Hello,

We make storage equipment for warehouses and sell it through dealers, who install and service it. Their customers now want racks brought to the picker. Please design a mobile robot that drives under a rack, lifts it and carries it. We expect to build 1,000 a year.

The racks are 1,100 to 1,250 mm square, with 40 mm square legs at the corners and a flat underside 295 mm above the floor. A rack weighs up to 1,000 kg loaded, with its centre of gravity up to 1.2 m high and 50 mm off centre. Its feet must clear the floor by 20 mm. Aisles are tight, so the robot must be able to turn on the spot while the rack keeps its heading. It must also be able to turn a rack by 90 degrees within 3 s. A lift may take 3 s.

Floors are dry concrete with dips and bumps of 10 mm. We need 1.3 m/s loaded, a loaded stop within 1 m, and parking within 10 mm of the code labels on floor and racks. A charge must last 7.5 hours of mixed work and take about 2 hours to restore. Our dock gives 54 V and 25 A through a plug 165 mm above the floor, which needs a push of up to 100 N; we will shape the plug to suit your socket.

The robot works in fenced areas to ISO 3691-4. Dealers carry it on small tail lifts, so keep it under 250 kg. They must be able to change a drive tyre without opening the body, and to roll a dead robot out by hand.

Our works welds, machines and assembles. Regular suppliers cover forging, gears, plastics, rubber, castings of all kinds, sheet and tube work, extrusions, heat treatment, coating and circuit boards.

Regards,
Head of Product

The designer's answer:

**What the rack fixes**

1. **Height.** The underside is at 295 mm, so the lowered deck stands at 264 mm. A 60 mm stroke takes it to 324 mm, which leaves 29 mm under the feet before sag.

2. **Plan.** The smallest rack leaves 1,100 − 80 = 1,020 mm between legs. The robot is 884 mm wide, so 68 mm stays free each side. It is 1,248 mm long over its bumpers, and the rear bumper's corners sweep a radius of about 679 mm. The legs' inner corners lie at 510 × √2 = 721 mm, so the body can spin inside the rack.

3. **Loads.** Deck, slewing bearing and frame add about 56 kg to the rack, so the lift works against 1,056 × 9.81 = 10.4 kN. The loaded robot weighs about 1,200 kg.

**Grip with and without a rack**

4. **Two drive wheels amidships, four swivel casters.** This layout turns about its own centre. Sprung drive wheels lose: a stop from 1.5 m/s within 1 m takes 1,200 × 1.5²/2 = 1.35 kN. At a friction of 0.5 that needs 2.7 kN on them, and the empty robot weighs only 1.96 kN.

5. **Rockers.** Each drive wheel shares a rocker with a rear caster. The pivot lies 180 mm behind the axle and 240 mm ahead of the caster. The rockers carry 420/600 of the weight and the drive wheels 240/420 of that, or about 40 %, so grip follows load without springs. The front casters share a beam on one central pivot. Stops allow the rockers 2.3 degrees each way, enough for a 12 mm bump under the drive wheels. The beam has 5.5 degrees: a 10 mm bump beside a 10 mm dip tilts it 3.8 across the casters' 300 mm, while the chassis can lean 1.6 the opposite way. Stops at 3.5 would hold a caster off the floor.

6. **Wheel drive.** A 750 W motor gives 2.39 N m at 3,000 rpm. Through 20:1 at 92 % that is 44 N m at the wheel and up to 1.65 m/s; we limit it to 1.5. Two wheels push with 2 × 44/0.105 = 838 N. Rolling at 2 % takes 235 N, which leaves 0.5 m/s² rated. The reducer has its own output bearings, so the wheel hub sits directly on its shaft. They must be ordered for the wheel's 0.4 × 11.8/2 = 2.4 kN, and about 0.4 kN more with the rack 50 mm to one side, which the parts list doesn't state yet.

**Lifting 10.4 kN round an open centre**

7. **Crank and levers, not screws.** Code cameras look up and down along the central axis, which rules out a central screw. Four ball screws with a 5 mm lead need only 10,400 × 0.005/2π = 8.3 N m in all, but need a common drive round the floor, and the load drives them back whenever the brake is off. A crank of 30 mm throw stands at dead centre at both ends of the stroke, so the raised rack puts no torque on the motor.

8. **Lift torque.** The peak is 10.4 kN × 30 mm = 312 N m. A 750 W motor through 200:1 gives 400 N m. Half a turn at 90 degrees/s takes 2 s, or about 2.5 s with ramps. The rod runs 50 mm from the output bearing and tilts it with 10.4 × 50 = 520 N m, so we order crossed rollers rated for 800 N m.

9. **Linkage.** The rod turns the rear levers, and two tie rods turn the front ones. Four pairs of links raise a cast frame, which four 25 mm posts guide. The link and rod pins run in lined bushes, the crank pin in a lined spherical bearing. The links' worst case is a hard stop with the rack raised. At 1.6 m/s² the rack pitches with 1.6 kN × 1.0 m, which adds 2.7 kN to each front pair and brings the heaviest to about 6.5 kN.

**A rack that keeps its heading**

10. **Turntable.** Without one, a 1,250 mm rack sweeps 1,770 mm at every corner. The deck therefore rides on a slewing bearing with 150 outside teeth and an open bore for the upper camera. A 400 W motor through 50:1 and a 20-tooth pinion gives about 350 N m. The rack's inertia is about 1,000 × 1.25²/6 = 260 kg m². It reaches 45 degrees/s in 0.6 s, and a quarter turn takes 2.6 s.

11. **Deck.** It is 15 mm 6061 plate with a 2 mm rubber pad. Its 0.73 m² weighs 29 kg. Steel would weigh 86 kg and take the robot past 250 kg. The deck carries no wires, so no slip ring is needed.

**Stopping and rescue**

12. **Scanner forwards, deep bumper astern.** The scanner looks out through a slot round the nose. Nothing scans the rear, so reversing is held to 0.2 m/s and the rear bumper stands 40 mm proud. Braking at 1 m/s² takes 0.2²/2 = 20 mm, which leaves 20 mm, or 0.1 s, for reaction; this is to be tested. This guards only the bare robot: a rack's legs stand up to 625 − 442 = 183 mm outside it on each side, and a person behind a leg is struck without touching the bumper. Before release the safety controller must therefore bar reversing with a rack up, for which it needs a safe signal from the lift; the robot turns round under the rack instead, which costs a few seconds. The lift's two sensors are plain ones that end at the IO board, so a safe sensor for the lowered lift, its place and its wiring to the safety controller have to be worked out.

13. **Dead robot.** A socket in the tail takes a portable 24 V pack, and a button then opens the wheel brakes. The nose has threads for towing eyes.

**How the pieces are made at 1,000 a year**

- **Chassis and lift frame:** A356 sand castings in T6. A welded steel tub would need its many pads and bosses added and then machined after distortion. The chassis has a 7 mm floor, drafted ribs, and keels that carry the rod's force from the gearmotor to the lever seats.
- **Shells:** 3 mm ABS, vacuum-formed. This asks for 1.5 degrees of draft and round shoulders. Injection tools of about 600 x 880 mm do not suit 1,000 a year.
- **Slot liner, switch panel, arches, lenses, charge socket:** injection moulded, with even walls and draft.
- **Rockers, beam, levers, seats, links:** laser-cut S355. Bush seats in the welded pieces are finished after welding.
- **Wheel hubs and rims:** sand-cast iron, turned, with polyurethane tyres moulded onto the rims.
- **Deck, trays, brackets:** laser-cut, and bent where needed.
- **Pins, posts, crank, pinion:** turned; the pinion is also hobbed and hardened.
- **Bought:** gearmotors, drivers, casters, slewing bearing, battery, cameras, scanner, controllers, bumpers, switches.

**Cables**

- Battery and lift-motor cables run along the right tray, and most signals along the left.
- Free loops serve the rockers and the lift.
- Buttons, sensors and bumpers are plugged, so a dealer can change one alone.

**Order of assembly**

1. Press the dowels into the chassis; fit guide posts.
2. Build the rockers with drives and casters; set them in on their dowelled seats and fit hubs and wheels.
3. Fit the beam with its casters, then the floor camera and scanner.
4. Fit lever shafts, lift gearmotor with crank and rod, tie rods, links.
5. Lower the lift frame over the posts and pin it; lay the camera cables through it.
6. Fit slewing bearing and upper camera.
7. Fit drivers, rear bracket, lamps, trays, boards, battery; lay the remaining cables.
8. Fit arches, bumpers and shells, and the deck last.

For a new tyre, jack the robot up, undo six screws and draw the wheel out through the arch.

**Check against the brief**

The model doesn't yet have the changes needed before release: it still has the smaller rocker travel, with no added room for more, and lacks the safe signal from the lift that bars reversing with a rack up, and a guard for gear and linkage.

- **1,000 kg:** the lift has 400 against 312 N m before friction; whether the other 88 cover it with the rack off centre is to be tested. Chassis and deck strength to be tested.
- **Racks and spinning inside them:** met, 42 mm to the nearest leg corner when centred.
- **Feet 20 mm clear:** 29 mm less about 6 mm of estimated sag in deck and chassis; to be tested. With one side's wheels in a 10 mm dip, the feet there sink 14 mm more, which leaves 9 mm. If the buyer needs 20 mm there too, the stroke must grow.
- **Lift in 3 s:** met by calculation, 2.5 s.
- **Quarter turn in 3 s:** met by calculation, 2.6 s.
- **Heading kept:** met by the counter-turning deck; accuracy to be tested.
- **10 mm floor:** the rockers follow a single dip or bump of 12 mm; a bump beside a dip, and the small casters' climb over a sharp edge, are to be tested. A 10 mm bump beside a 10 mm dip makes up to 20 mm. The front beam's stops allow for that, the rockers' don't, so this is not yet met: before release the rocker stops must allow about 4.5 degrees, as 20 mm over a rocker's 420 mm takes 2.7, while the other wheels can lean the chassis 1.5 the opposite way, and the rest is clearance. This takes more room round the drives and in the wheel arches: the wheels would rise 14 mm where the arches leave 12.5, and the far ends of their motors would sink 33 mm, onto the chassis floor.
- **1.3 m/s:** met, 1.5 m/s.
- **Stop within 1 m:** estimated 0.7 m with good grip; to be tested.
- **10 mm parking:** to be tested. The charge socket's flare gathers 10 mm and has nothing in hand, so the buyer's plug needs a tapered nose.
- **7.5 hours:** to be tested. 48 V × 40 Ah allows 256 W on average, less than steady loaded travel at full speed takes, and the 24 V loads draw 4.5 × 24 = 108 W of it. The buyer must tell us the mix of work; if it needs more, the battery must grow.
- **Recharge in 2 hours:** 40/25 = 1.6 h at full current; the taper is to be tested.
- **Dock's plug and push:** met, with the socket at 165 mm on a steel bracket. The empty robot grips with 0.5 × 0.4 × 1,960 = 392 N against 100 N, which bends the bracket's foot with 100 × 125/725 = 17 N/mm².
- **250 kg:** met, about 200 kg estimated.
- **ISO 3691-4:** not yet met, because of reversing with a rack up (point 12) and the open gear and linkage; the rest is to be tested.
- **Tyre change:** met, as the 210 mm wheel passes the arch's 218 mm opening.
- **Rolling a dead robot:** the brakes open from outside power; the push by hand is to be tested.

Trade-offs, and hazards still open:

- A high load 50 mm aft lifts the nose at about 9.81 × 130/1,144 = 1.1 m/s², or a little more with the robot's own weight. The motors' peak can exceed that, so software must limit the ramps. This stays open until the drivers' forward torque is capped and tried with such a load.
- Changing the battery or a fuse means taking off the deck and a shell.
- Gear and linkage lie open under the raised deck. A fence doesn't protect those who work inside it, so a skirt or guard has to be worked out before release.
- The chassis's small wall lugs have no feeders, so the first casting should be sectioned there.

design.py (build123d, millimetres) builds the pieces and their assembly, and ends with product, the parts list, where each made piece names the folder of its shop programs. Its other words: bodies: what moves as one, the first standing still; joins: how the copies of a body hold; joints: a tree, each at 0 in the pose drawn; stops: copies that meet at the end of a range; loops: pins that close a linkage; couples: gears, screws, belts and cables; rolls: how it runs on the floor; order: each copy with the way it comes from, and how far; show: about six seconds of the product at work; along: threaded on before the wire is fixed; carries: the load of its use; yearly: how many are made in a year; spec: the ratings, loads, sizes and flows of such a product; drives: what moves each axis; tools: tool points with their payload; harnesses: wires and cables with their ends, holds and runs, cut to length. Part 1 of 4:

FILE: design.py
"""X forward, Y left, Z up; origin on the floor between the drive wheels."""
from collections import namedtuple
from functools import cache
from math import acos, asin, atan2, cos, degrees, hypot, pi, radians, sin, sqrt, tan

from build123d import *


SIDES = (1, -1)  # left, right
UP, DOWN, AHEAD, ASTERN, LEFT, RIGHT = (0, 0, 1), (0, 0, -1), (1, 0, 0), (-1, 0, 0), (0, 1, 0), (0, -1, 0)
STANDING = (Align.CENTER, Align.CENTER, Align.MIN)
HANGING = (Align.CENTER, Align.CENTER, Align.MAX)
PITCH = {3: 0.5, 4: 0.7, 5: 0.8, 6: 1, 8: 1.25, 10: 1.5}
CLEAR = {3: 3.4, 4: 4.5, 5: 5.5, 6: 6.6, 8: 9, 10: 11}
SUNK_HEAD = 2.24  # ISO 10642 head, in diameters
LEAD_IN, EDGE_BREAK, PRESS, RUN = 0.5, 0.3, 0.04, 0.06
SIDE_PLAY = 0.5  # on each side of a cut, welded or long moulded piece

# Body
LENGTH, WIDTH, DRAFT = 1200, 880, 1.5
SIDE_X, CORNER_ANGLE, END_R, SIDE_BLEND, END_BLEND = 405, 39, 1500, 60, 70
BELLY_Z, RIM_Z, SHOULDER_Z, TOP_Z = 25, 80, 206, 243
SHOULDER_R = 14
SHOULDERS = ((0, 12), (36, 20), (50, 30))  # slope and upper radius at side, corner and end
WALL, SEAM, BOND = 3, 8, 0.1
BROW_WIDTH, BROW_Z, BROW_SLOPE = 250, 222, 20
SLOT_Z, SLOT_HEIGHT, SLOT_SIDE_X, SLOT_BACK_X, SLOT_BACK_Y, SLOT_DRAFT = 164, 36, 398, 505, 50, 0.6
LINER_FLANGE, LINER_END_X, SCANNER_HOLE = 62, SLOT_SIDE_X - 2 * WALL, 82
PANEL_FROM, PANEL_TO, PANEL_HEIGHT, PANEL_DEPTH, PANEL_WALL, PANEL_EAR = 26, 208, 47, 18, 2.5, 12
PANEL_CORNER, PANEL_STEP, PANEL_STEP_DEPTH, PANEL_CHEEK = 4, 3.5, 6, 20
PANEL_POST = 20  # between each ear and its lug
BUTTON_HEIGHT, STOP_AT, BUTTONS_AT, SERVICE_AT = 24.5, 66, (116, 147), 186
SERVICE_NECK = 24  # its lead is moulded in
STOP_HOLE, BUTTON_HOLE, KEY_HOLE = 22.5, 16.2, 19.2  # IEC 60947-5-1 panel holes
LAMP_AT, LAMP_LENGTH, LAMP_HEIGHT, LAMP_DEPTH, LAMP_WALL, LAMP_SCREWS = 112, 176, 16, 16, 2, 164
LAMP_COUNT, LAMP_PITCH = 8, 21
ARCH_R, ARCH_INNER_R, ARCH_RISE, ARCH_DEPTH, ARCH_GAP = 130, 109, 8.5, 14, 0.5  # the opening is drawn out by ARCH_RISE each way for the wheel's travel
SHELL_SCREW_XS, SHELL_SCREW_Z, ARCH_SCREW_Z, ARCH_TOP_Z = (145, 320), 91, 110, 229
ARCH_RIM_GAP = 82  # the rim behind the arch's face ends at full thickness beside the flat top
WELL_R, WELL_DEPTH = 10, 5  # the top screws lie sunk under the turning deck
HATCH_FROM, HATCH_TO, HATCH_WIDTH, HATCH_R = -270, 310, 480, 60  # opening for the lift
BUMPER_X, FRONT_BUMPER = 360, (2, 4, 8)  # how far it stands out of the shell at side, corner and end
REAR_STROKE = 40  # straight astern, at the corners too: soft for the whole stop from the 0.2 m/s of reversing
REAR_BUMPER = (2, 2 + round(REAR_STROKE * sin(radians(CORNER_ANGLE))), REAR_STROKE)
SETBACK = (0, 10, 14)  # of the chassis behind the bumpers
CHANNEL_X, CHANNEL_Z, CHANNEL_HEIGHT, CHANNEL_DEPTH, CHANNEL_WALL, CHANNEL_MOUTH = 412, 52, 20, 5, 1.2, 14  # C rail for the bumper's T foot
BUMPER_LEAD_Y, BUMPER_LEAD_HOLE, BUMPER_STUB = 205, 12, 12
TOW_Y, TOW_Z, TOW_HOLE = 55, 34, 11

# Chassis
FLOOR_Z, PAD_Z, RIM_WALL, RIB, LOW_RIB_Z = 32, 40, 7, 11, 64
NOTCH_X, NOTCH_Y, NOTCH_R, CASTER_HOLE, CAMERA_HOLE = 108, 335, 25, 160, 76
KEEL, MAIN_KEEL, KEEL_Z = 15, 20, 57
POCKET_DEPTH, CAST_R, CAST_GAP, BELLY_ROUND = 3, 3, 2, 2

# Drive wheels
WHEEL_R, WHEEL_WIDTH, WHEEL_Y, RIM_R, TYRE_ROUND = 105, 50, 386, 90, 6
WHEEL_BOLT_R, WHEEL_BOLTS, DISC_R, RIM_LIP_R = 69, 6, 60, 56
RIM_BORE_R, RIM_WEB, DISC_SEAT, DISC_T, RIM_COUNTERBORE = 86, 36, 43, 2, 7  # from the inner face
DISC_Z = DISC_SEAT + SIDE_PLAY
LAND_R, TYRE_LIP = 98, 6  # the tyre closes round a raised land on the rim
HUB_FLANGE_R, HUB_FLANGE_T, HUB_BOSS_R, HUB_FACE, HUB_RECESS_R = 79, 10, 29, 33, 52
OUTPUT_D, OUTPUT_KEY = 32, (10, 3.3)  # DIN 6885 key: width, depth in the hub
BRACKET_Y, BRACKET_T, BRACKET_R, BRACKET_TAIL = 367, 15, 71, 137
REDUCER_PILOT, REDUCER_BOLT_R, WHEEL_MOTOR_AT = 90, 59, (95, 0, -82)
BRACKET_BOLT_X, BRACKET_BOLT_GRID, DOWEL = -107, (30, 50), 8
DOWEL_TIGHT = DOWEL - PRESS / 2  # P7: the through hole that grips an ISO 2338 m6 dowel
DOWEL_SLIP, DOWEL_SLOT = DOWEL + RUN / 2, 10  # the hole that slips over a pressed dowel, and a slot's length

# Suspension
PIVOT_Z, PIVOT_D, PIVOT_HALF, PLATE_T = 85, 30, 32, 20  # seats, levers and rod are faced on both sides to PLATE_T, within 0.05
ROCKER_X, ROCKER_Y, STOP_REACH = -180, BRACKET_Y - PLATE_T / 2, 50  # the drive wheels carry 42 % of the loaded weight
ROCKER_SWING, ROCKER_DROP = 2.3, 43  # the wheels follow dips and bumps of 12 between the casters; on the stop the tail is still 6 off the floor
BEAM_SWING, BEAM_DROP = 5.5, 40.37  # a bump of 10 beside a dip of 10 tilts the beam 3.8, and the chassis can lean 1.6 the other way
TUBE_D, TUBE_BORE, BUSH_D, BUSH_LENGTH, BUSH_FLANGE, END_PLAY = 48, 32, 34, 24, 2, 0.2
SEAT_R, SEAT_FOOT, SEAT_FOOT_T, SEAT_BOLTS, SEAT_PINS = 24, 100, 16, 76, 36
CAP_D, CAP_T = 40, 4
JOURNAL = PLATE_T + END_PLAY  # the caps bear on the pin's ends, and leave each seat free to find its dowels
CASTER_X, FRONT_CASTER_Y, REAR_CASTER_Y, CASTER_Z, CASTER_R, CASTER_TRAIL = 420, 150, 290, 115, 40, 25
CASTER_PLATE, CASTER_BOLTS = (100, 114, 12), (74, 80)

# Lift
STROKE, LEVER_R, LINK_LENGTH, ROD_LENGTH, CRANK_Z = 60, 70, 130, 165, 110
LINK_X, LINK_Y, TIE_T, LEVER_HALF = 150, 125, 10, 152
LEVER_HUB_R, EYE_R, LINK_R, LINK_T, PIN_D, PIN_BUSH_D = 34, 19, 16, 6, 16, 18
PIN_HEAD, CLIP_GROOVE, CLIP_T, PIN_TAIL = (21, 3), 12, 1.3, 3  # DIN 6799 12
SHIM_D, SHIM_T = 22, 1.5  # DIN 988, under each ring; picked from 0.3 to 2, as links and tie rods are left as rolled, within 8 %
CRANK_R = STROKE / 2
LIFT_TORQUE = 400  # N m: 2.39 at the motor, 200:1, 85 %
FLANGE_D, FLANGE_BOLT_R, FLANGE_PILOT, FLANGE_PROUD = 100, 40, 50, 8  # the reducer's output, ISO 9409-1-80-6-M8
CRANK_T, CRANK_SPIGOT, CRANK_COUNTERBORE, CRANK_PIN_D, CRANK_COLLAR = 18, 5, (14, 8.5), 20, (24, 4)
DIAMOND_HEAD, DIAMOND_LAND, DIAMOND_WAIST = 10, 1.6, 6.4  # DIN 6321 C: the crank's pin bears only along the bolt circle; the spigot centres it
DIAMOND_SHANK, DIAMOND_PRESS = (6, 9), 0.015  # n6; its shoulder and the floor of the flange's hole trap it
CRANK_FLAG_D, CRANK_FLAG_T = 36, 8  # keeps the rod on the crank pin, and is the target of the lift's sensors
ROD_BEARING, ROD_EYE_R = (35, 12, 16), 27  # GE20UK: outside, outer and inner ring width
ROD_SEAT = ROD_BEARING[0] - 0.03  # N7: grips the GE20UK's outer ring
LEVER_SWING = degrees(asin(CRANK_R / LEVER_R))
LEVER_REACH = sqrt(LEVER_R ** 2 - CRANK_R ** 2)
LEVER_XS = (LEVER_REACH - LINK_X, LEVER_REACH + LINK_X)
CRANK_SPAN = hypot(ROD_LENGTH, LEVER_REACH)
CRANK_X = LEVER_XS[0] - sqrt(CRANK_SPAN ** 2 - (CRANK_Z - PIVOT_Z) ** 2)
ROD_ANGLE = degrees(atan2(LEVER_REACH, ROD_LENGTH) - asin((CRANK_Z - PIVOT_Z) / CRANK_SPAN))
LIFT_ARM_ANGLE, FORK_ANGLE = 180 + LEVER_SWING, 90 + ROD_ANGLE + LEVER_SWING
LUG_Z, LUG_WIDTH = PIVOT_Z - CRANK_R + LINK_LENGTH, 40
LIFT_FACE_Y = -(ROD_BEARING[2] / 2 + CRANK_COLLAR[1] + CRANK_T + FLANGE_PROUD)
LIFT_REDUCER_LENGTH, LIFT_FOOT, LIFT_FOOT_GRID = 104, (160, 116, 16), (138, 40)
LIFT_FOOT_Y = LIFT_FACE_Y - 64
GUIDE_Y, GUIDE_D, GUIDE_FOOT_Z, GUIDE_TOP_Z = 205, 25, 42, 236
GUIDE_HALF = (GUIDE_TOP_Z - GUIDE_FOOT_Z) / 2
GUIDE_BUSH_D, GUIDE_BUSH_LENGTH, GUIDE_BOSS_R, GUIDE_BOSS_Z = 32, 40, 24, 132
LUG_ACCESS = 22  # through each guide boss, for the drill, reamer and press ram of the lug behind it
FRAME_Z, FRAME_T, FRAME_R, FRAME_BORE_R, FRAME_EAR_X = 222, 12, 210, 158, -222

# Turntable
DECK_Z, DECK_T, PAD_T, DECK_LENGTH, DECK_WIDTH, DECK_END_R, DECK_CORNER, DECK_HOLE = 247, 15, 2, 1090, 820, 1000, 150, 380
PLATE_WINDOW_X, PLATE_WINDOW = 465, (70, 110)
PAD_HOLE = 24  # over each deck screw
COVER_D, COVER_HOLE, SHEET = 378, 170, 3
MODULE, RING_TEETH, PINION_TEETH, BACKLASH = 3, 150, 20, 0.08
PINION_X = MODULE * (RING_TEETH + PINION_TEETH) / 2
RING_HEIGHT, RING_BORE_R, RACE_R, RACE_Z, INNER_BOLT_R, OUTER_BOLT_R, RING_COUNTERBORE = 20, 166, 192, 12.5, 178, 207, 11
PINION_Z, PINION_WIDTH, PINION_BORE, PINION_KEY, PINION_RECESS, PINION_HUB = 223, 20, 25, (8, 3.3), (34, 7), (46, 14)
TURN_FACE_Z, TURN_BOX, TURN_PILOT, TURN_BOLTS, TURN_MOTOR_AT = 204, 80, 50, 60, (62, 0, -33)
ZERO_X, ZERO_SCREW_X, ZERO_T, ZERO_GAP, FLAG = -245, -208, 4, 2, (24, 56, 3)  # the steel flag lies flush in the deck

# Electrics
SENSOR_BODY, SENSOR_HOLE, SENSOR_SCREWS, SENSOR_PLATE, SENSOR_PLATE_GRID = 56, 46, 44, (72, 128), (52, 110)
SCANNER_X, SCANNER_BODY, SCANNER_HEAD, SCANNER_HEIGHT, SCANNER_GRID = 546, (80, 80, 54), (76, 68), 95, (44, 64)  # the size of a Hokuyo UAM-05LP; only its head enters the slot
CAMERA_TRAY_D, CAMERA_TRAY_BOLT_R, CAMERA_WINDOW, CAMERA_DROP = 210, 95, 90, 60
SIDE_TRAY_Z, FRONT_TRAY_Z, BOARD_T, BOARD_LIFT = 180, 160, 1.6, 8
TRAY_T, STRAP_T = 5, 4  # tapped aluminium trays; steel rear bracket and battery plate
SIDE_POSTS = ((-316, 232), (-80, 264), (135, 350), (-395, 400))  # the first three also carry the shells
FRONT_POSTS = ((328, 243), (428, 243))  # the first also carries the shell
BATTERY_X, BATTERY, BATTERY_FEET = -434, (170, 410, 175), (120, 320)
BATTERY_POSTS = ((-527, 150), (-527, -150), (-333, 0))
STRAP_Z, BATTERY_FOAM = 220, (140, 36, 7)  # the plate squeezes the foam to 5
DRIVERS = ((275, 392), (275, -392), (335, -270), (335, 270))  # left wheel, right wheel, lift, turntable
DRIVER, DRIVER_SCREWS, SAFETY_AT, SAFETY = (116, 32, 80), 128, (335, 322), (116, 23, 80)
CONTROLLER_AT, CONTROLLER, CONVERTER, UNIT_GRID = (-385, 305), (90, 146, 42), (90, 120, 34), (102, 90)
RADIO_AT, RADIO, RADIO_SCREWS = (-180, 378), (80, 50, 28), 92
SPEAKER_AT, SPEAKER_GRID, CONTACTOR_AT, CONTACTOR_SCREWS = (470, 282), 54, (372, -192), 58
POWER_BOARD_AT, POWER_BOARD, IO_BOARD_AT, IO_BOARD, BOARD_MARGIN = (369, -88), (90, 130), (369, 95), (90, 170), 5
REAR_X, REAR_STEM, REAR_FOOT, REAR_TOP_Z, REAR_SCREW_YS = -556, 272, 32, 195, (-115, -45, 45, 115)
SOCKET_Z, SOCKET, SOCKET_GRID, CONTACT_PITCH, REAR_STOP_Y, KEY_Y = 165, (104, 50, 42), (80, 28), 22, 176, 225
SOCKET_FLARE = (10, 13)  # width and depth: it gathers a plug that comes 10 aside
SOCKET_LAND = 1.2  # blunts the outer edge of the mouth
ISOLATOR_Y, ISOLATOR_BODY, ISOLATOR_GRID, ISOLATOR_WINDOW = -105, (56, 24), 44, 56  # the knob lies sunk in a window of the shell
ISOLATOR_BOSS, ISOLATOR_STUD = (18, 42, 8), (6, 11)
RESCUE_Y, RESCUE_NECK, RESCUE_HOLE = 256, 22, 20.2  # socket for an outside 24 V, which opens the brakes of a dead robot
CONTACT_D, CONTACT_COLLAR, CONTACT_STUD = 10, (14, 3), (6, 16)
CONTACT_LENGTH, PILOT_LENGTH = 20, 12  # the pilot meets last and parts first
LIMIT_Y, LIMIT_WIDTH, LIMIT_FOOT, LIMIT_TOP_Z, LIMIT_GRID, PROXIMITY_LENGTH = 34, 108, 44, 135, (24, 18), 40
LIMIT_R, LIMIT_GAP = CRANK_R + 10, 1.5  # each sensor faces a flat 12 square of the crank's flag, and is set by feeler gauge; it is sure to 2.4
TIE_XS, TIE_YS, POWER_LANE_X, SIGNAL_LANE_X = (-40, 40, 120), (284, 308), 426, 448
SPEED_LANE_X, SPEED_TIE_YS = 345, (-120, 20, 160)  # under the front tray
TIE_SLOT, TIE_BRIDGE, TIE_MOUNT, RING_T = (8, 4), 11, (19, 5), 1


def frame(origin, z_dir=UP, x_dir=None):
    """A place whose Z points along z_dir."""
    return Plane(origin, x_dir=x_dir, z_dir=z_dir).location


def upright(x, y, z, angle=0):
    """The place of a plate that stands along the robot, turned up by angle."""
    return Pos(x, y, z) * Rot(90, 0, 0) * Rot(0, 0, angle)


def grid(dx, dy, z=0, nx=2, ny=2):
    return [Pos(dx * (i - (nx - 1) / 2), dy * (j - (ny - 1) / 2), z) for i in range(nx) for j in range(ny)]


def ring(r, count, z=0, start=0):
    return [Rot(0, 0, start + 360 * k / count) * Pos(r, 0, z) for k in range(count)]


def on(outer, inner):
    """Every inner place, carried by every outer one."""
    outer, inner = ([p] if isinstance(p, Location) else p for p in (outer, inner))
    return [a * b for a in outer for b in inner]


def raised(places, z):
    return on(places, Pos(0, 0, z))


def both_ends(half, turn=Rot(0, 180, 0)):
    return [Pos(0, 0, half), turn * Pos(0, 0, half)]


def lean(z):
    """How far the drafted wall stands in at height z."""
    return (z - RIM_Z) * tan(radians(DRAFT))


def on_side(x, side, z):
    return frame((x, side * (WIDTH / 2 - lean(z)), z), (0, side, tan(radians(DRAFT))), (-side, 0, 0))


def on_corner(end, side, along, z, draft=DRAFT):
    """A place on a slanted corner: Z outward, Y up."""
    s, c = sin(radians(CORNER_ANGLE)), cos(radians(CORNER_ANGLE))
    origin = (end * (SIDE_X + along * c), side * (WIDTH / 2 - along * s), z)
    return frame(origin, (end * s, side * c, tan(radians(draft))), (-side * c, end * s, 0))


def on_end(end, y, z, inset, draft=DRAFT):
    """A place on a bowed end: Z outward, Y up."""
    r = END_R - inset
    x = sqrt(r * r - y * y)
    return frame((end * (LENGTH / 2 - END_R + x), y, z), (end * x, y, r * tan(radians(draft))), (-y, end * x, 0))


# Places of the units
FLIP = Rot(180, 0, 0)
ROCKERS = [upright(ROCKER_X, s * ROCKER_Y, PIVOT_Z) for s in SIDES]
BEAM = frame((CASTER_X, 0, PIVOT_Z), AHEAD, LEFT)
PIVOTS = [*ROCKERS, BEAM]
LEVER_AXES = [upright(x, 0, PIVOT_Z) for x in LEVER_XS]
SEATS = on(PIVOTS, both_ends(PIVOT_HALF + PLATE_T / 2)) + on(LEVER_AXES, both_ends(LEVER_HALF + PLATE_T / 2))
PIVOT_ENDS = on(PIVOTS, both_ends(PIVOT_HALF + JOURNAL)) + on(LEVER_AXES, both_ends(LEVER_HALF + JOURNAL))
TUBE_ENDS = on(PIVOTS, both_ends(PIVOT_HALF - SIDE_PLAY - BUSH_FLANGE)) + on(LEVER_AXES, both_ends(LEVER_HALF - SIDE_PLAY - BUSH_FLANGE))
CASTERS = [Pos(x, s * y, CASTER_Z) for x, y in ((-CASTER_X, REAR_CASTER_Y), (CASTER_X, FRONT_CASTER_Y)) for s in SIDES]
CASTER_AXLES = on(CASTERS, frame((-CASTER_TRAIL, 0, CASTER_R - CASTER_Z), LEFT, AHEAD))
WHEEL_DRIVES = [frame((0, s * BRACKET_Y, WHEEL_R), (0, s, 0), AHEAD) for s in SIDES]
WHEEL_MOTORS = on(WHEEL_DRIVES, frame(WHEEL_MOTOR_AT, ASTERN, UP))
WHEELS = on(WHEEL_DRIVES, Pos(0, 0, WHEEL_Y - BRACKET_Y))
LIFT_DRIVE = frame((CRANK_X, LIFT_FACE_Y, CRANK_Z), LEFT, ASTERN)
LIFT_MOTOR = LIFT_DRIVE * Pos(0, 0, -LIFT_REDUCER_LENGTH) * Rot(0, 0, 90)
CRANK = LIFT_DRIVE * Rot(0, 0, -ROD_ANGLE) * Pos(0, 0, FLANGE_PROUD)
ROD = upright(CRANK_X, 0, CRANK_Z, ROD_ANGLE) * Pos(-CRANK_R, 0, 0)
FORK_ARMS = [upright(x, s * (PLATE_T + SIDE_PLAY), PIVOT_Z, FORK_ANGLE) for x in LEVER_XS for s in SIDES]
LIFT_ARMS = [upright(x, s * LINK_Y, PIVOT_Z, LIFT_ARM_ANGLE) for x in LEVER_XS for s in SIDES]
LEVERS = FORK_ARMS + LIFT_ARMS
LINKS = on(LIFT_ARMS, Pos(LEVER_R, 0, 0) * Rot(0, 0, 90 - LIFT_ARM_ANGLE))
LUGS = on(LINKS, Pos(LINK_LENGTH, 0, 0))
LINK_GRIP, FORK_GRIP = PLATE_T + 2 * (SIDE_PLAY + LINK_T), 3 * PLATE_T + 4 * SIDE_PLAY + 2 * TIE_T
LINK_PINS = [frame(p.position, (0, -p.position.Y, 0), gap) * Pos(0, 0, LINK_GRIP / 2) for eyes, gap in ((LINKS, DOWN), (LUGS, UP)) for p in eyes]
ROD_PINS = [Pos(x, FORK_GRIP / 2) * frame((ROD * Pos(ROD_LENGTH, 0)).position, LEFT, DOWN) for x in (0, 2 * LINK_X)]
SHIMS = raised(LINK_PINS, -LINK_GRIP - SHIM_T) + raised(ROD_PINS, -FORK_GRIP - SHIM_T)
CRANK_PIN_END = CRANK * Pos(CRANK_R, 0, CRANK_T + CRANK_COLLAR[1] + ROD_BEARING[2])
CRANK_FLAG_FACE = CRANK_PIN_END * Pos(0, 0, CRANK_FLAG_T)
GUIDES = grid(2 * LINK_X, 2 * GUIDE_Y)
TURN_DRIVE = Pos(PINION_X, 0, TURN_FACE_Z) * Rot(0, 0, 90)
TURN_MOTOR = TURN_DRIVE * frame(TURN_MOTOR_AT, ASTERN, RIGHT)
PINION_END = Pos(PINION_X, 0, PINION_Z + PINION_WIDTH - PINION_RECESS[1])
COVER_Z = FRAME_Z + RING_HEIGHT
SENSOR_PLATES = [Pos(0, 0, RIM_Z), Pos(SCANNER_X, 0, RIM_Z)]
SCANNER = Pos(SCANNER_X, 0, RIM_Z + SHEET)
RACK_PLATE = Pos(0, 0, COVER_Z - TRAY_T - CAMERA_DROP) * FLIP
CAMERAS = [frame((0, 0, RIM_Z + SHEET), UP, LEFT), RACK_PLATE * Pos(0, 0, SHEET)]
LIMIT_BRACKET = frame((CRANK_X, LIMIT_Y, PAD_Z), LEFT, ASTERN)
LIMIT_HOLES = on(Pos(0, CRANK_Z - PAD_Z), ring(LIMIT_R, 2, start=-ROD_ANGLE))
PROXIMITY = [*on(LIMIT_BRACKET, raised(LIMIT_HOLES, CRANK_FLAG_FACE.position.Y + LIMIT_GAP - LIMIT_Y)), Pos(ZERO_X, 0, DECK_Z - ZERO_GAP) * FLIP]
SENSOR_NUTS = [*on(LIMIT_BRACKET, on([Pos(0, 0, -6), Pos(0, 0, SHEET)], LIMIT_HOLES)), Pos(ZERO_X, 0, FRAME_Z - 6), Pos(ZERO_X, 0, FRAME_Z + ZERO_T)]
REAR_BRACKET = frame((REAR_X, 0, PAD_Z), AHEAD, LEFT)
CHARGE_SOCKET = frame((REAR_X, 0, SOCKET_Z), ASTERN, RIGHT)
CONTACTS = on(CHARGE_SOCKET, [*grid(2 * CONTACT_PITCH, 0, ny=1), Pos()])  # minus, plus, pilot
ISOLATOR = frame((REAR_X, ISOLATOR_Y, SOCKET_Z), ASTERN, RIGHT)
ISOLATOR_STUDS = on(grid(0, 24, -ISOLATOR_BOSS[2], nx=1), FLIP)  # lower, upper
KEY_SWITCH, RESCUE_SOCKET = (on_end(-1, y, SOCKET_Z, lean(SOCKET_Z)) for y in (KEY_Y, RESCUE_Y))
PANEL, PANEL_NOTCH = on_corner(1, -1, 0, RIM_Z), on_corner(1, -1, (PANEL_FROM + PANEL_TO) / 2, RIM_Z, 0)
STOP_BUTTONS = [PANEL * Pos(STOP_AT, BUTTON_HEIGHT, -PANEL_DEPTH), on_end(-1, REAR_STOP_Y, SOCKET_Z, lean(SOCKET_Z))]
BUTTONS = [PANEL * Pos(s, BUTTON_HEIGHT, -PANEL_DEPTH) for s in BUTTONS_AT]
SERVICE_SOCKET = PANEL * Pos(SERVICE_AT, BUTTON_HEIGHT, -PANEL_DEPTH)
LAMPS = [on_corner(e, s, LAMP_AT, RIM_Z - LAMP_HEIGHT / 2 - 2 * BOND, 0) * Pos(0, 0, -1) for e in SIDES for s in SIDES]
LAMP_BOARDS = on(LAMPS, Pos(0, 0, -LAMP_DEPTH - BOARD_T))
ARCHES = [on_side(0, s, WHEEL_R) for s in SIDES]
ENDS = [Pos(), Rot(0, 0, 180)]
SIDE_TRAYS = [Pos(0, 0, SIDE_TRAY_Z + TRAY_T / 2) * turn for turn in (Pos(), FLIP)]
TRAY_UNITS = [Pos(CONTROLLER_AT[0], s * CONTROLLER_AT[1], SIDE_TRAY_Z + TRAY_T) for s in SIDES]
RADIO_PLACE = Pos(*RADIO_AT, SIDE_TRAY_Z + TRAY_T)
FLOOR_UNITS = [frame((*p, PAD_Z), UP, ASTERN if p in DRIVERS[:3] else AHEAD) for p in (*DRIVERS, SAFETY_AT)]
BATTERY_PLACE = Pos(BATTERY_X, 0, PAD_Z)
CONTACTOR = Pos(*CONTACTOR_AT, FRONT_TRAY_Z + TRAY_T)
BOARD_Z = FRONT_TRAY_Z + TRAY_T + BOARD_LIFT
# Cables run along the X of each tie's place
SIDE_TIES = [Pos(x, y) for y in TIE_YS for x in TIE_XS]
EDGE_TIES = [Pos(-270, 242.5) * Rot(0, 0, 45), Pos(-345, 221), Pos(-435, 221)]
RETURN_TIE = Pos(-390, 236)
FRONT_TIES = [*[Pos(x, y) * Rot(0, 0, 90) for x, ys in ((POWER_LANE_X, (-195, 15, 105, 195)), (SIGNAL_LANE_X, (30, 140))) for y in ys], Pos(345, 218),
              *[Pos(404, s * 236) * Rot(0, 0, 90) for s in SIDES]]
TIE_MOUNTS = [*[Pos(x, y, FLOOR_Z) * Rot(0, 0, angle) for x, y, angle in
                ((548, 165, 90), (528, 240, 100), (543, -132, -95), (505, -225, -130), (-544, 200, -105), (-532, -245, -60))],
              frame((-65, GUIDE_Y + KEEL / 2 - 32 * tan(radians(DRAFT)), FLOOR_Z + 32), (0, 1, tan(radians(DRAFT))), AHEAD),
              *[frame((REAR_X, s * 70, 105), ASTERN, RIGHT) for s in SIDES], REAR_BRACKET * Pos(-105, 90, STRAP_T), Pos(-25, 178, FRAME_Z - FRAME_T) * FLIP,
              *[frame((SPEED_LANE_X, y, FRONT_TRAY_Z), DOWN, LEFT) for y in SPEED_TIE_YS], frame((514, -120, FLOOR_Z), UP, LEFT)]


def mirrored(points, z):
    return [Pos(x, s * y, z) for x, y in points for s in SIDES]


def board_holes(size):
    return grid(size[0] - 2 * BOARD_MARGIN, size[1] / 2 - BOARD_MARGIN, ny=3)


# Screw patterns
SEAT_SCREWS = [frame((s * SEAT_BOLTS / 2, PAD_Z - PIVOT_Z, 0), LEFT) for s in SIDES]
SEAT_DOWELS = [frame((s * SEAT_PINS / 2, PAD_Z - PIVOT_Z, 0), LEFT) for s in SIDES]
FLANGE_BOLTS, FLANGE_DOWEL = ring(FLANGE_BOLT_R, 6, start=30), Pos(-FLANGE_BOLT_R, 0)
BRACKET_BOLTS = on(Pos(BRACKET_BOLT_X, 0), grid(*BRACKET_BOLT_GRID))
BRACKET_DOWELS = on(Pos(BRACKET_BOLT_X, 0), grid(BRACKET_BOLT_GRID[0], 0, ny=1))
REDUCER_BOLTS = ring(REDUCER_BOLT_R, 8, start=22.5)
LIFT_FOOT_BOLTS = on(Pos(CRANK_X, LIFT_FOOT_Y, PAD_Z), grid(*LIFT_FOOT_GRID, ny=3))
INNER_BOLTS, RING_DOWELS, COVER_SCREWS = ring(INNER_BOLT_R, 8, start=22.5), ring(INNER_BOLT_R, 2, start=55), ring(INNER_BOLT_R, 4, start=45)
GUIDE_SCREWS = on(GUIDES, Pos(0, 0, BELLY_Z) * FLIP)
DECK_BOLTS = ring(OUTER_BOLT_R, 16, start=11.25)
TURN_SCREWS = on(Pos(PINION_X, 0, FRAME_Z), grid(TURN_BOLTS, TURN_BOLTS))
ZERO_SCREWS = on(Pos(ZERO_SCREW_X, 0), grid(0, 22, nx=1))
FLAG_SCREWS = grid(0, 40, nx=1)
SENSOR_PATTERN = grid(SENSOR_SCREWS, SENSOR_SCREWS)
SCANNER_PATTERN = grid(*SCANNER_GRID)
SENSOR_PLATE_SCREWS = on(SENSOR_PLATES, grid(*SENSOR_PLATE_GRID))
LIMIT_SCREWS = on(frame((0, 0, LIMIT_FOOT - LIMIT_GRID[1]), LEFT, AHEAD), grid(*LIMIT_GRID))
REAR_SCREWS = [frame((y, 0, REAR_FOOT - 10), LEFT) for y in REAR_SCREW_YS]
ISOLATOR_SCREWS = grid(ISOLATOR_GRID, ISOLATOR_GRID)
FLOOR_UNIT_SCREWS = on(FLOOR_UNITS, grid(DRIVER_SCREWS, 0, ny=1))
SPEAKER_SCREWS = on(Pos(*SPEAKER_AT, PAD_Z), grid(SPEAKER_GRID, SPEAKER_GRID))
BOARD_SCREWS = on(Pos(*POWER_BOARD_AT), board_holes(POWER_BOARD)) + on(Pos(*IO_BOARD_AT), board_holes(IO_BOARD))
POST_FEET = mirrored(SIDE_POSTS + FRONT_POSTS, PAD_Z) + [Pos(*p, PAD_Z) for p in BATTERY_POSTS]
TOP_SCREWS = mirrored(SIDE_POSTS[:3] + FRONT_POSTS[:1], TOP_Z - WELL_DEPTH)
SIDE_SCREWS = [on_side(e * x, s, SHELL_SCREW_Z) for e in (-1, 1) for x in SHELL_SCREW_XS for s in SIDES]
ARCH_SCREWS = [Pos(s * SHELL_SCREW_XS[0], ARCH_SCREW_Z - WHEEL_R, -WALL) for s in SIDES]
PANEL_SCREWS = [Pos(s, BUTTON_HEIGHT, -PANEL_DEPTH) for s in (PANEL_FROM - PANEL_CHEEK - PANEL_EAR, PANEL_TO + PANEL_EAR)]
PANEL_POSTS = on(PANEL, raised(PANEL_SCREWS, -PANEL_WALL - PANEL_POST))
LUG_FACES = [frame(p.position, (0, p.position.Y, 0)) * Pos(0, 0, PLATE_T / 2) for p in LUGS]
TOW_HOLES = [frame(on_end(1, s * TOW_Y, TOW_Z, SETBACK[2] + lean(TOW_Z)).position, AHEAD) for s in SIDES]  # M8, for towing eyes

# A row of like holes. Each runs along -Z of its place; kind is "drill", "tap" or "ream"; sink is the countersink's diameter.
Holes = namedtuple("Holes", "places d depth kind sink", defaults=("drill", 0))


def sunk(places, m, depth):
    return Holes(places, CLEAR[m], depth, sink=round(SUNK_HEAD * m, 2))


def reamed(places, d, depth):
    return Holes(places, d, depth, "ream", d + 2 * LEAD_IN)


WHEEL_ON_ROCKER = Pos(-ROCKER_X, WHEEL_R - PIVOT_Z, PLATE_T / 2)
HOLES = {
    "rocker": [Holes(on(WHEEL_ON_ROCKER, BRACKET_BOLTS), CLEAR[10], PLATE_T), reamed(on(WHEEL_ON_ROCKER, BRACKET_DOWELS), DOWEL_TIGHT, PLATE_T)],
    "drive_bracket": [Holes(raised(REDUCER_BOLTS, BRACKET_T), CLEAR[8], BRACKET_T), Holes(raised(BRACKET_BOLTS, BRACKET_T), 10, BRACKET_T + 3, "tap"),
                      reamed(on(BRACKET_DOWELS, FLIP), DOWEL, BRACKET_T)],
    "bearing_seat": [Holes(on(SEAT_SCREWS, FLIP), CLEAR[10], SEAT_FOOT_T), reamed(on(SEAT_DOWELS, FLIP), DOWEL_SLIP, 14)],
    "caster_plate": [Holes(grid(*CASTER_BOLTS, CASTER_PLATE[2]), 8, CASTER_PLATE[2] + 3, "tap")],
    "wheel_hub": [Holes(ring(WHEEL_BOLT_R, WHEEL_BOLTS, RIM_WEB), 6, HUB_FLANGE_T + 2, "tap")],
    "lever": [reamed([Pos(LEVER_R, 0, PLATE_T / 2)], PIN_BUSH_D, PLATE_T)],
    "lift_link": [reamed([Pos(x, 0, LINK_T / 2) for x in (0, LINK_LENGTH)], PIN_D, LINK_T)],
    "tie_rod": [reamed([Pos(x, 0, TIE_T / 2) for x in (0, 2 * LINK_X)], PIN_D, TIE_T)],
    "rod": [reamed([Pos(ROD_LENGTH, 0, -PLATE_T / 2) * FLIP], PIN_BUSH_D, PLATE_T)],
    "crank": [Holes([FLANGE_DOWEL * FLIP], DIAMOND_SHANK[0], CRANK_T, "ream", DIAMOND_SHANK[0] + 2 * EDGE_BREAK)],
    "crank_flag": [sunk([Pos(0, 0, CRANK_FLAG_T)], 8, CRANK_FLAG_T)],
    "lift_frame": [Holes(raised(INNER_BOLTS, FRAME_Z), 8, FRAME_T + 3, "tap"), reamed(raised(RING_DOWELS[0], FRAME_Z), DOWEL_SLIP, FRAME_T),
                   sunk(TURN_SCREWS, 6, FRAME_Z - TURN_FACE_Z), Holes(raised(ZERO_SCREWS, FRAME_Z), 5, FRAME_T + 2, "tap"),
                   Holes(raised(LUG_FACES, GUIDE_Y + GUIDE_BOSS_R - LINK_Y - PLATE_T / 2), LUG_ACCESS, 2 * GUIDE_BOSS_R), reamed(LUG_FACES, PIN_BUSH_D, PLATE_T)],
    "deck": [sunk(raised(DECK_BOLTS, DECK_T), 10, DECK_T), Holes(on(Pos(ZERO_X, 0, DECK_T), FLAG_SCREWS), 4, DECK_T + 2, "tap")],
    "camera_cover": [sunk(raised(COVER_SCREWS + ring(CAMERA_TRAY_BOLT_R, 2), SHEET), 4, SHEET)],
    "camera_tray": [Holes(ring(CAMERA_TRAY_BOLT_R, 2, TRAY_T) + grid(*SENSOR_PLATE_GRID, TRAY_T), 4, TRAY_T + 2, "tap")],
    "zero_flag": [sunk(on(FLAG_SCREWS, FLIP), 4, FLAG[2])],
    "zero_bracket": [sunk(raised(ZERO_SCREWS, ZERO_T), 5, ZERO_T)],
    "side_tray": [Holes(on(Pos(*CONTROLLER_AT, TRAY_T / 2), grid(*UNIT_GRID)) + on(Pos(*RADIO_AT, TRAY_T / 2), grid(RADIO_SCREWS, 0, ny=1)), 4, TRAY_T + 2, "tap")],
    "front_tray": [Holes(raised(BOARD_SCREWS, TRAY_T), 3, TRAY_T + 1, "tap"), Holes(on(Pos(*CONTACTOR_AT, TRAY_T), grid(CONTACTOR_SCREWS, 0, ny=1)), 4, TRAY_T + 2, "tap")],
    "rear_bracket": [Holes(on(Pos(0, SOCKET_Z - PAD_Z) * FLIP, grid(*SOCKET_GRID) + on(Pos(ISOLATOR_Y, 0), ISOLATOR_SCREWS)), 4, STRAP_T + 2, "tap")],
    "rear_shell": [Holes(SIDE_SCREWS[:4] + TOP_SCREWS[:4], 6, WALL + 1), Holes(STOP_BUTTONS[1:], STOP_HOLE, WALL + 1),
                   Holes([KEY_SWITCH], KEY_HOLE, WALL + 1), Holes([RESCUE_SOCKET], RESCUE_HOLE, WALL + 1)],
    "front_shell": [Holes(SIDE_SCREWS[4:] + TOP_SCREWS[4:], 6, WALL + 1)],
}


# ---------------------------------------------------------------- shared features
def half_section(points):
    """A turned piece's half section, from (radius, z) corners."""
    with BuildSketch(Plane.XZ) as section:
        with BuildLine():
            Polyline(*points, close=True)
        make_face()
    return section.sketch


def hole_tool(row):
    r, mouth = row.d / 2, max(row.sink, row.d) / 2
    points = [(0, 0.5), (mouth, 0.5), *([(mouth, 0), (r, r - mouth)] if row.sink else []), (r, -row.depth)]
    end = row.depth
    if row.kind == "tap":
        r, end = r - PITCH[row.d] / 2, row.depth + 2 * PITCH[row.d]
        points += [(r, -row.depth), (r, -end)]
    with BuildPart() as tool:
        revolve(half_section([*points, (0, -end - 0.6 * r)]), Axis.Z)
    return tool.part


def drill(rows):
    """Cuts rows of holes in the part that is being built."""
    add([copy for row in rows for copy in each(hole_tool(row), row.places)], mode=Mode.SUBTRACT)


def each(shape, places):
    return [place * shape for place in places]


def inside_corners(part, z):
    """The edges where walls rise from a floor at height z."""
    return part.edges().filter_by_position(Axis.Z, z - 0.01, z + 0.01).filter_by(lambda edge: edge.is_interior)


def bore(d, z0, z1):
    """A bore with its lead-in at z1."""
    r, way = d / 2, 1 if z1 > z0 else -1
    with BuildPart() as tool:
        revolve(half_section([(0, z0), (r, z0), (r, z1 - way * LEAD_IN), (r + LEAD_IN, z1), (0, z1)]), Axis.Z)
    return tool.part


def keyway(d, key, length):
    with BuildPart() as tool:
        Box(d / 2 + key[1], key[0], length, align=(Align.MIN, Align.CENTER, Align.MIN))
    return tool.part


def arm_outline(length, r0, r1):
    """Two eyes joined by their tangents."""
    s = (r0 - r1) / length
    c = sqrt(1 - s * s)
    with BuildSketch() as outline:
        with BuildLine():
            ThreePointArc((r0 * s, r0 * c), (-r0, 0), (r0 * s, -r0 * c))
            ThreePointArc((length + r1 * s, -r1 * c), (length + r1, 0), (length + r1 * s, r1 * c))
            for k in SIDES:
                Line((r0 * s, k * r0 * c), (length + r1 * s, k * r1 * c))
        make_face()
    return outline.sketch


def gear_outline(teeth, start=0):
    """Involute teeth of 20 degrees, the first centred on start."""
    pitch_r, alpha = MODULE * teeth / 2, radians(20)
    base, root, tip = pitch_r * cos(alpha), pitch_r - 1.25 * MODULE, pitch_r + MODULE
    foot = max(base, root)

    def flank(r, tooth, side):
        roll = acos(min(base / r, 1))
        half = (pi * MODULE / 2 - BACKLASH) / (2 * pitch_r) + tan(alpha) - alpha - tan(roll) + roll
        angle = radians(start) + 2 * pi * tooth / teeth + side * half
        return r * cos(angle), r * sin(angle)

    edges = []
    for k in range(teeth):
        for side in SIDES:
            edges.append(Edge.make_three_point_arc(*(flank(r, k, side) for r in (foot, (foot + tip) / 2, tip))))
            if foot > root:
                edges.append(Edge.make_line(flank(root, k, side), flank(foot, k, side)))
        edges += [Edge.make_line(flank(tip, k, -1), flank(tip, k, 1)), Edge.make_line(flank(root, k, 1), flank(root, k + 1, -1))]
    with BuildSketch() as outline:
        make_face(edges)
    return outline.sketch


# ---------------------------------------------------------------- skin
def plan(z, inset, shoulders=None):
    """The body's outline at height z; shoulders gives side, corner and end insets of their own."""
    side, corner, end = shoulders or (inset,) * 3
    s, c = sin(radians(CORNER_ANGLE)), cos(radians(CORNER_ANGLE))
    half, centre = WIDTH / 2 - side, LENGTH / 2 - END_R
    facet = SIDE_X * s + WIDTH / 2 * c - corner
    out = facet - centre * s
    run = sqrt((END_R - end) ** 2 - out ** 2)
    end_x, end_y, side_x = centre + out * s + run * c, out * c - run * s, (facet - half * c) / s
    with BuildSketch(Plane.XY.offset(z)) as outline:
        with BuildLine():
            for k in SIDES:
                ThreePointArc((k * end_x, -end_y), (k * (LENGTH / 2 - end), 0), (k * end_x, end_y))
                Polyline((end_x, k * end_y), (side_x, k * half), (-side_x, k * half), (-end_x, k * end_y))
        make_face()
        fillet([v for v in outline.vertices() if abs(v.Y) < half - 1], END_BLEND - inset)
        fillet([v for v in outline.vertices() if abs(v.Y) > half - 0.01], SIDE_BLEND - inset)
    return outline.sketch


def wall_plan(z, inset):
    """The chassis's outline at height z."""
    return plan(z, inset, [inset + step for step in SETBACK])


def hull(z0, z1, inset=0, outline=plan):
    """The drafted body between two heights."""
    with BuildPart() as body:
        loft([outline(z, lean(z) + inset) for z in (z0, z1)], ruled=True)
    return body.part


def shoulder(z, slope, top_r, inset):
    """How far the shoulder stands in at z: a round, a slope, and a round into the top."""
    t, low, high = radians(slope), SHOULDER_R - inset, top_r - inset
    z0, z1 = SHOULDER_Z + low * sin(t), TOP_Z - top_r + high * sin(t)
    step = SHOULDER_R - sqrt(low ** 2 - (min(z, z0) - SHOULDER_Z) ** 2) + (min(max(z, z0), z1) - z0) * tan(t)
    return lean(z) + step + high * cos(t) - sqrt(max(high ** 2 - (max(z, z1) - TOP_Z + top_r) ** 2, 0))


def brow(inset):
    """The raised lip over the scanner."""
    r, t = END_R - lean(SHOULDER_Z) - 0.6 - inset, radians(BROW_SLOPE)
    top, foot, run = BROW_Z - inset * (1 - sin(t)) / cos(t), SHOULDER_Z - 6, 36
    with BuildSketch(Plane.XZ) as section:
        Polygon((r - run, foot), (r, foot), (r - 1, top), (r - run, top + (run - 1) * tan(t)), align=None)
        fillet(section.vertices().sort_by(Axis.X)[2], 6 - inset)
    with BuildPart() as lip:
        revolve(section.sketch.rotate(Axis.Z, -10), Axis.Z, 20)
        with BuildSketch(Plane.YZ):
            with Locations((0, foot)):
                Trapezoid(BROW_WIDTH + 40 - 2 * sqrt(2) * inset, 50, 45, align=(Align.CENTER, Align.MIN))
        extrude(amount=END_R, mode=Mode.INTERSECT)
        fillet([e for e in lip.edges() if abs(e.center().Y) > BROW_WIDTH / 4 and e.center().Z > foot + 1 and hypot(e.center().X, e.center().Y) > r - run + 1], 5 - inset)
    return Pos(LENGTH / 2 - END_R, 0) * lip.part


@cache
def skin(inset=0, foot=RIM_Z):
    """The shells' outer body, or with inset the room inside them."""
    steps = (0, 0.07, 0.14, 0.21, 0.28, 0.38, 0.5, 0.62, 0.72, 0.81, 0.88, 0.94, 0.975, 0.994, 1)
    levels = [SHOULDER_Z + (TOP_Z - inset - SHOULDER_Z) * f for f in steps]
    rows = [plan(z, inset + lean(SHOULDER_Z), [shoulder(z, *form, inset) for form in SHOULDERS]) for z in levels]
    well = WELL_R + inset * tan(pi / 8)
    with BuildPart() as body:
        loft([plan(foot, lean(foot) + inset), rows[0]], ruled=True)
        loft(rows)
        add(brow(inset))
        with Locations(raised(TOP_SCREWS, -inset)):
            Cone(well, well + 2 * WELL_DEPTH, 2 * WELL_DEPTH, align=STANDING, mode=Mode.SUBTRACT)
    return body.part


def hatch_outline():
    with BuildSketch() as outline:
        with Locations(((HATCH_FROM + HATCH_TO) / 2, 0)):
            RectangleRounded(HATCH_TO - HATCH_FROM, HATCH_WIDTH, HATCH_R)
    return outline.sketch


@cache
def shell_blank():
    with BuildPart() as shell:
        add(skin())
        add(skin(WALL, RIM_Z - 1), mode=Mode.SUBTRACT)
        extrude(hatch_outline(), DECK_Z, mode=Mode.SUBTRACT)
        with BuildSketch(Plane.XZ):
            SlotCenterToCenter(2 * WHEEL_R, 2 * (ARCH_R + ARCH_GAP), rotation=90)  # straight below the axle, so that the shells lift off
            Rectangle(LENGTH, 2 * (ARCH_TOP_Z + ARCH_GAP), mode=Mode.INTERSECT)
        extrude(amount=WIDTH, both=True, mode=Mode.SUBTRACT)
    return shell.part


def make_front_shell():
    with BuildPart() as shell:
        add(shell_blank())
        split(bisect_by=Plane.YZ.offset(SEAM / 2))
        with BuildSketch(Plane.YZ.offset(SLOT_SIDE_X)):
            with Locations((0, SLOT_Z)):
                Rectangle(LENGTH, SLOT_HEIGHT)
        extrude(amount=LENGTH, mode=Mode.SUBTRACT)
        with BuildSketch(Plane(PANEL_NOTCH)):
            RectangleRounded(PANEL_TO - PANEL_FROM, 2 * PANEL_HEIGHT, PANEL_CORNER)
        extrude(amount=PANEL_DEPTH, both=True, mode=Mode.SUBTRACT)
        with BuildSketch(Plane(PANEL_NOTCH).offset(-PANEL_STEP_DEPTH)):
            Rectangle(2 * PANEL_TO, 2 * (PANEL_HEIGHT + PANEL_STEP))
        extrude(amount=PANEL_DEPTH, mode=Mode.SUBTRACT)
        drill(HOLES["front_shell"])
    return shell.part


def rear_window():
    """The openings for the charging socket and the isolator"""
    with BuildSketch(Plane.YZ.offset(REAR_X)) as window:
        with Locations((0, SOCKET_Z)):
            add(socket_outline(SOCKET_FLARE[0] + 3))
        with Locations((ISOLATOR_Y, SOCKET_Z)):
            Circle(ISOLATOR_WINDOW / 2)
    return window.sketch


def make_rear_shell():
    with BuildPart() as shell:
        add(shell_blank())
        split(bisect_by=Plane.YZ.offset(-SEAM / 2), keep=Keep.BOTTOM)
        extrude(rear_window(), 60, dir=ASTERN, mode=Mode.SUBTRACT)
        drill(HOLES["rear_shell"])
    return shell.part


def slot_room(grow=0):
    """The wedge that the scanner looks through."""
    edge, front, back = WIDTH / 2 - 2 * WALL, LENGTH / 2 + 10, SLOT_SIDE_X - 10
    half = [(front, edge + 10), (SLOT_SIDE_X - grow, edge + 10), (SLOT_SIDE_X - grow, edge - 10), (SLOT_BACK_X - grow, SLOT_BACK_Y)]
    low, high = SLOT_HEIGHT / 2 + grow, SLOT_HEIGHT / 2 + grow + (front - back) * tan(radians(SLOT_DRAFT))
    with BuildPart() as room:
        with BuildSketch(Plane.XY.offset(SLOT_Z)) as outline:
            Polygon(*half, *[(x, -y) for x, y in reversed(half)], align=None)
            fillet([v for v in outline.vertices() if abs(v.Y) < SLOT_BACK_Y + 1], 200 - grow)
            fillet([v for v in outline.vertices() if edge / 2 < abs(v.Y) < edge], 10 + grow)
        extrude(amount=SLOT_HEIGHT, both=True)
        with BuildSketch(Plane.XZ):
            Polygon((back, SLOT_Z - low), (front, SLOT_Z - high), (front, SLOT_Z + high), (back, SLOT_Z + low), align=None)
        extrude(amount=WIDTH, both=True, mode=Mode.INTERSECT)
        fillet([e for e in room.edges().filter_by(Axis.Z, reverse=True) if e.center().X < SLOT_BACK_X and abs(e.center().Y) < edge + 5], WALL / 2 + grow)
    return room.part


def liner_moulding():
    z0, z1 = SLOT_Z - LINER_FLANGE / 2, SLOT_Z + LINER_FLANGE / 2
    with BuildPart() as behind:
        add(hull(z0 - 1, z1 + 1, 2 * WALL + BOND))
        add(slot_room(WALL), mode=Mode.SUBTRACT)
        fillet(behind.edges(Select.NEW), WALL / 2)
    with BuildPart() as liner:
        add(hull(z0, z1, WALL + BOND))
        split(bisect_by=Plane.YZ.offset(LINER_END_X))
        add([behind.part, slot_room()], mode=Mode.SUBTRACT)
    return liner.part


def make_slot_liner():
    with BuildPart() as liner:
        add(liner_moulding())
        with Locations((SCANNER_X, 0, SLOT_Z)):
            Cylinder(SCANNER_HOLE / 2, SLOT_HEIGHT, align=HANGING, mode=Mode.SUBTRACT)
    return liner.part

def cheek_hollow():
    """The room behind the panel's blank cheek."""
    with BuildPart() as hollow:
        with BuildSketch(Plane.XY.offset(-PANEL_DEPTH - PANEL_WALL)):
            with Locations((PANEL_FROM - (PANEL_CHEEK + PANEL_WALL) / 2, BUTTON_HEIGHT + 1)):
                RectangleRounded(PANEL_CHEEK - PANEL_WALL, 2 * (BUTTON_HEIGHT - PANEL_WALL), 2)
        extrude(amount=PANEL_DEPTH - PANEL_STEP_DEPTH, taper=1)
        fillet(hollow.edges().group_by(Axis.Z)[-1], PANEL_WALL / 2)
    return hollow.part


def make_switch_panel():
    back, width, middle = Plane.XY.offset(-PANEL_DEPTH - PANEL_WALL), PANEL_TO - PANEL_FROM, ((PANEL_FROM + PANEL_TO) / 2, BUTTON_HEIGHT + 1)
    with BuildPart() as panel:
        with BuildSketch(back):
            with Locations((middle[0] - PANEL_CHEEK / 2, middle[1])):
                RectangleRounded(width + PANEL_CHEEK + 2 * PANEL_WALL, 2 * BUTTON_HEIGHT, 3)
        extrude(amount=PANEL_DEPTH + PANEL_WALL - PANEL_STEP_DEPTH, taper=1)
        with BuildSketch(back):
            with Locations((middle[0] - PANEL_CHEEK / 2, BUTTON_HEIGHT)):
                RectangleRounded(width + PANEL_CHEEK + 2 * PANEL_EAR + 14, 18, 5)
        extrude(amount=PANEL_WALL, taper=1)
        add(cheek_hollow(), mode=Mode.SUBTRACT)
        with BuildSketch(back.offset(PANEL_WALL)):
            with Locations(middle):
                RectangleRounded(width, 2 * (BUTTON_HEIGHT - PANEL_WALL), 3.5)
        extrude(amount=PANEL_DEPTH, taper=-1, mode=Mode.SUBTRACT)
        fillet(inside_corners(panel.part, -PANEL_DEPTH), PANEL_WALL / 2)
        add(PANEL.inverse() * hull(BELLY_Z, SHOULDER_Z, WALL + 0.4), mode=Mode.INTERSECT)
        with BuildSketch(back):
            for at, d in ((STOP_AT, STOP_HOLE), *((s, BUTTON_HOLE) for s in BUTTONS_AT), (SERVICE_AT, KEY_HOLE), *((p.position.X, CLEAR[4]) for p in PANEL_SCREWS)):
                with Locations((at, BUTTON_HEIGHT)):
                    Circle(d / 2)
        extrude(amount=PANEL_WALL, mode=Mode.SUBTRACT)
    return panel.part


def arch_ears():
    with BuildSketch(Plane.XY.offset(-WALL)) as ears:
        with Locations((0, -3)):
            RectangleRounded(2 * SHELL_SCREW_XS[0] + 20, 38, 4)
        Circle(ARCH_R - 2, mode=Mode.SUBTRACT)
    return ears.sketch


def make_wheel_arch():
    lip, drafted = ARCH_INNER_R + WALL, 0.2
    with BuildPart() as arch:
        revolve(half_section([(0, 0), (ARCH_R - drafted, 0), (ARCH_R, -2 * WALL), (ARCH_R - WALL + drafted, -2 * WALL), (ARCH_R - WALL, -WALL), (0, -WALL)]), Axis.Z)
        fillet(arch.faces().filter_by(Plane.XY).sort_by(Axis.Z)[1].outer_wire().edges(), WALL / 2)
        with BuildSketch(Plane(Pos(0, ARCH_R, -WALL) * FLIP)):
            Rectangle(ARCH_RIM_GAP, ARCH_RIM_GAP)
        extrude(amount=2 * WALL, taper=-3, mode=Mode.SUBTRACT)
        with BuildSketch(Plane(FLIP).offset(WALL)):
            SlotCenterToCenter(2 * ARCH_RISE, 2 * lip, rotation=90)
        extrude(amount=ARCH_DEPTH - WALL, taper=1)
        fillet(arch.edges(Select.LAST).group_by(Axis.Z)[-1], WALL / 2)
        with BuildSketch(Plane.XY.offset(-ARCH_DEPTH)):
            SlotCenterToCenter(2 * ARCH_RISE, 2 * (ARCH_INNER_R + drafted), rotation=90)
        extrude(amount=ARCH_DEPTH, taper=1, mode=Mode.SUBTRACT)
        extrude(arch_ears(), WALL, dir=DOWN)
        split(bisect_by=Plane((0, ARCH_TOP_Z - WHEEL_R, 0), z_dir=(0, 1, tan(radians(DRAFT)))), keep=Keep.BOTTOM)
        split(bisect_by=Plane((0, BELLY_Z - WHEEL_R, 0), z_dir=(0, 1, tan(radians(DRAFT)))))
        drill([sunk(ARCH_SCREWS, 4, WALL), Holes(on(ARCH_SCREWS, Pos(0, SHELL_SCREW_Z - ARCH_SCREW_Z)), 6, WALL)])
    return arch.part


def make_lamp_lens():
    with BuildPart() as lens:
        with BuildSketch(Plane(FLIP)):
            RectangleRounded(LAMP_LENGTH, LAMP_HEIGHT, 2)
        extrude(amount=LAMP_DEPTH, taper=0.6)
        with BuildSketch(Plane(FLIP).offset(LAMP_WALL)):
            RectangleRounded(LAMP_LENGTH - 2 * LAMP_WALL, LAMP_HEIGHT - 2 * LAMP_WALL, 1.5)
        extrude(amount=LAMP_DEPTH, taper=-0.6, mode=Mode.SUBTRACT)
        fillet(inside_corners(lens.part, -LAMP_WALL), LAMP_WALL / 2)
        with Locations(grid(LAMP_SCREWS, 0, -LAMP_DEPTH, ny=1)):
            Cone(2.9, 3.05, LAMP_DEPTH - LAMP_WALL, align=STANDING)
            Cone(1.2, 1.1, LAMP_DEPTH - LAMP_WALL - 1, align=STANDING, mode=Mode.SUBTRACT)
    return lens.part


@cache
def bumper_path():
    """The wall of the chassis round one end, from right to left."""
    outline = wall_plan(CHANNEL_Z, lean(CHANNEL_Z - CHANNEL_HEIGHT / 2)).face().split(Plane.YZ.offset(CHANNEL_X))
    edges = [e for e in outline.edges() if e.center().X > CHANNEL_X + 1]
    ends = [sorted((e @ 0, e @ 0.5, e @ 1), key=lambda p: atan2(p.Y, p.X)) for e in edges]
    edges = [Edge.make_line(p[0], p[2]) if e.geom_type == GeomType.LINE else Edge.make_three_point_arc(*p) for e, p in zip(edges, ends)]
    return Wire(sorted(edges, key=lambda e: atan2(e.center().Y, e.center().X)))


def bumper_start():
    heading = bumper_path() % 0
    return Plane(bumper_path() @ 0, x_dir=heading.cross(Vector(UP)), z_dir=-heading)


def bumper_screws():
    path = bumper_path()
    return [frame(path @ u, (path % u).cross(Vector(UP))) for u in (0.02, 0.13, 0.28, 0.5, 0.72, 0.87, 0.98)]


BUMPER_LEAD = frame(on_end(1, BUMPER_LEAD_Y, CHANNEL_Z, SETBACK[2] - 2 * CHANNEL_WALL).position, AHEAD, LEFT)


def channel_holes():
    return [Holes(raised(bumper_screws(), CHANNEL_WALL), CLEAR[3], CHANNEL_WALL + 1), Holes([BUMPER_LEAD], BUMPER_LEAD_HOLE, CHANNEL_WALL + 2)]


def rail(squeeze=0):
    """The C rail; the bumper's foot is higher than its inside by squeeze."""
    left = (Align.MIN, Align.CENTER)
    with BuildPart() as channel:
        with BuildSketch(bumper_start()):
            Rectangle(CHANNEL_DEPTH, CHANNEL_HEIGHT, align=left)
            with Locations((CHANNEL_WALL, 0)):
                Rectangle(CHANNEL_DEPTH - 2 * CHANNEL_WALL, CHANNEL_HEIGHT - 2 * CHANNEL_WALL + squeeze, align=left, mode=Mode.SUBTRACT)
                Rectangle(CHANNEL_DEPTH, CHANNEL_MOUTH, align=left, mode=Mode.SUBTRACT)
            if squeeze:
                Rectangle(2 * CHANNEL_WALL, CHANNEL_HEIGHT)
                Rectangle(CHANNEL_WALL + 2, 7, align=left)  # room for the screws' heads
        sweep(path=bumper_path())
    return channel.part


def make_bumper_channel():
    with BuildPart() as channel:
        add(rail())
        drill(channel_holes())
    return channel.part


# ---------------------------------------------------------------- chassis
# Machined pads: place on top, length, width.
PADS = [*[(Pos(p.position.X, p.position.Y, PAD_Z), 110, 116) for p in PIVOTS],
        *[(Pos(p.position.X, p.position.Y, PAD_Z), SEAT_FOOT + 8, PLATE_T + 8) for p in SEATS[6:]],
        *[(p, DRIVER_SCREWS + 14, 26) for p in FLOOR_UNITS],
        (Pos(CRANK_X, LIMIT_Y + LIMIT_FOOT - LIMIT_GRID[1], PAD_Z), 78, 42)]
LIFT_RAILS = on(Pos(CRANK_X, LIFT_FOOT_Y), grid(LIFT_FOOT_GRID[0], 0, ny=1))  # under the lift gearmotor's foot
# Machined bosses: place on top, radius.
BOSSES = [*[(p, 10) for p in POST_FEET + on(REAR_BRACKET, REAR_SCREWS)], *[(p, 7) for p in SPEAKER_SCREWS + SENSOR_PLATE_SCREWS],
          *[(p, 19) for p in on(BATTERY_PLACE, grid(*BATTERY_FEET))], *[(p, 21) for p in raised(GUIDES, RIM_Z)]]
# Ribs: from, to, top, width. Keels and slabs of thicker floor lead the lift rod's 10 kN from the gearmotor to the lever seats.
HIGH_RIB_Z, SLAB_Z = RIM_Z - 4, PAD_Z - 1
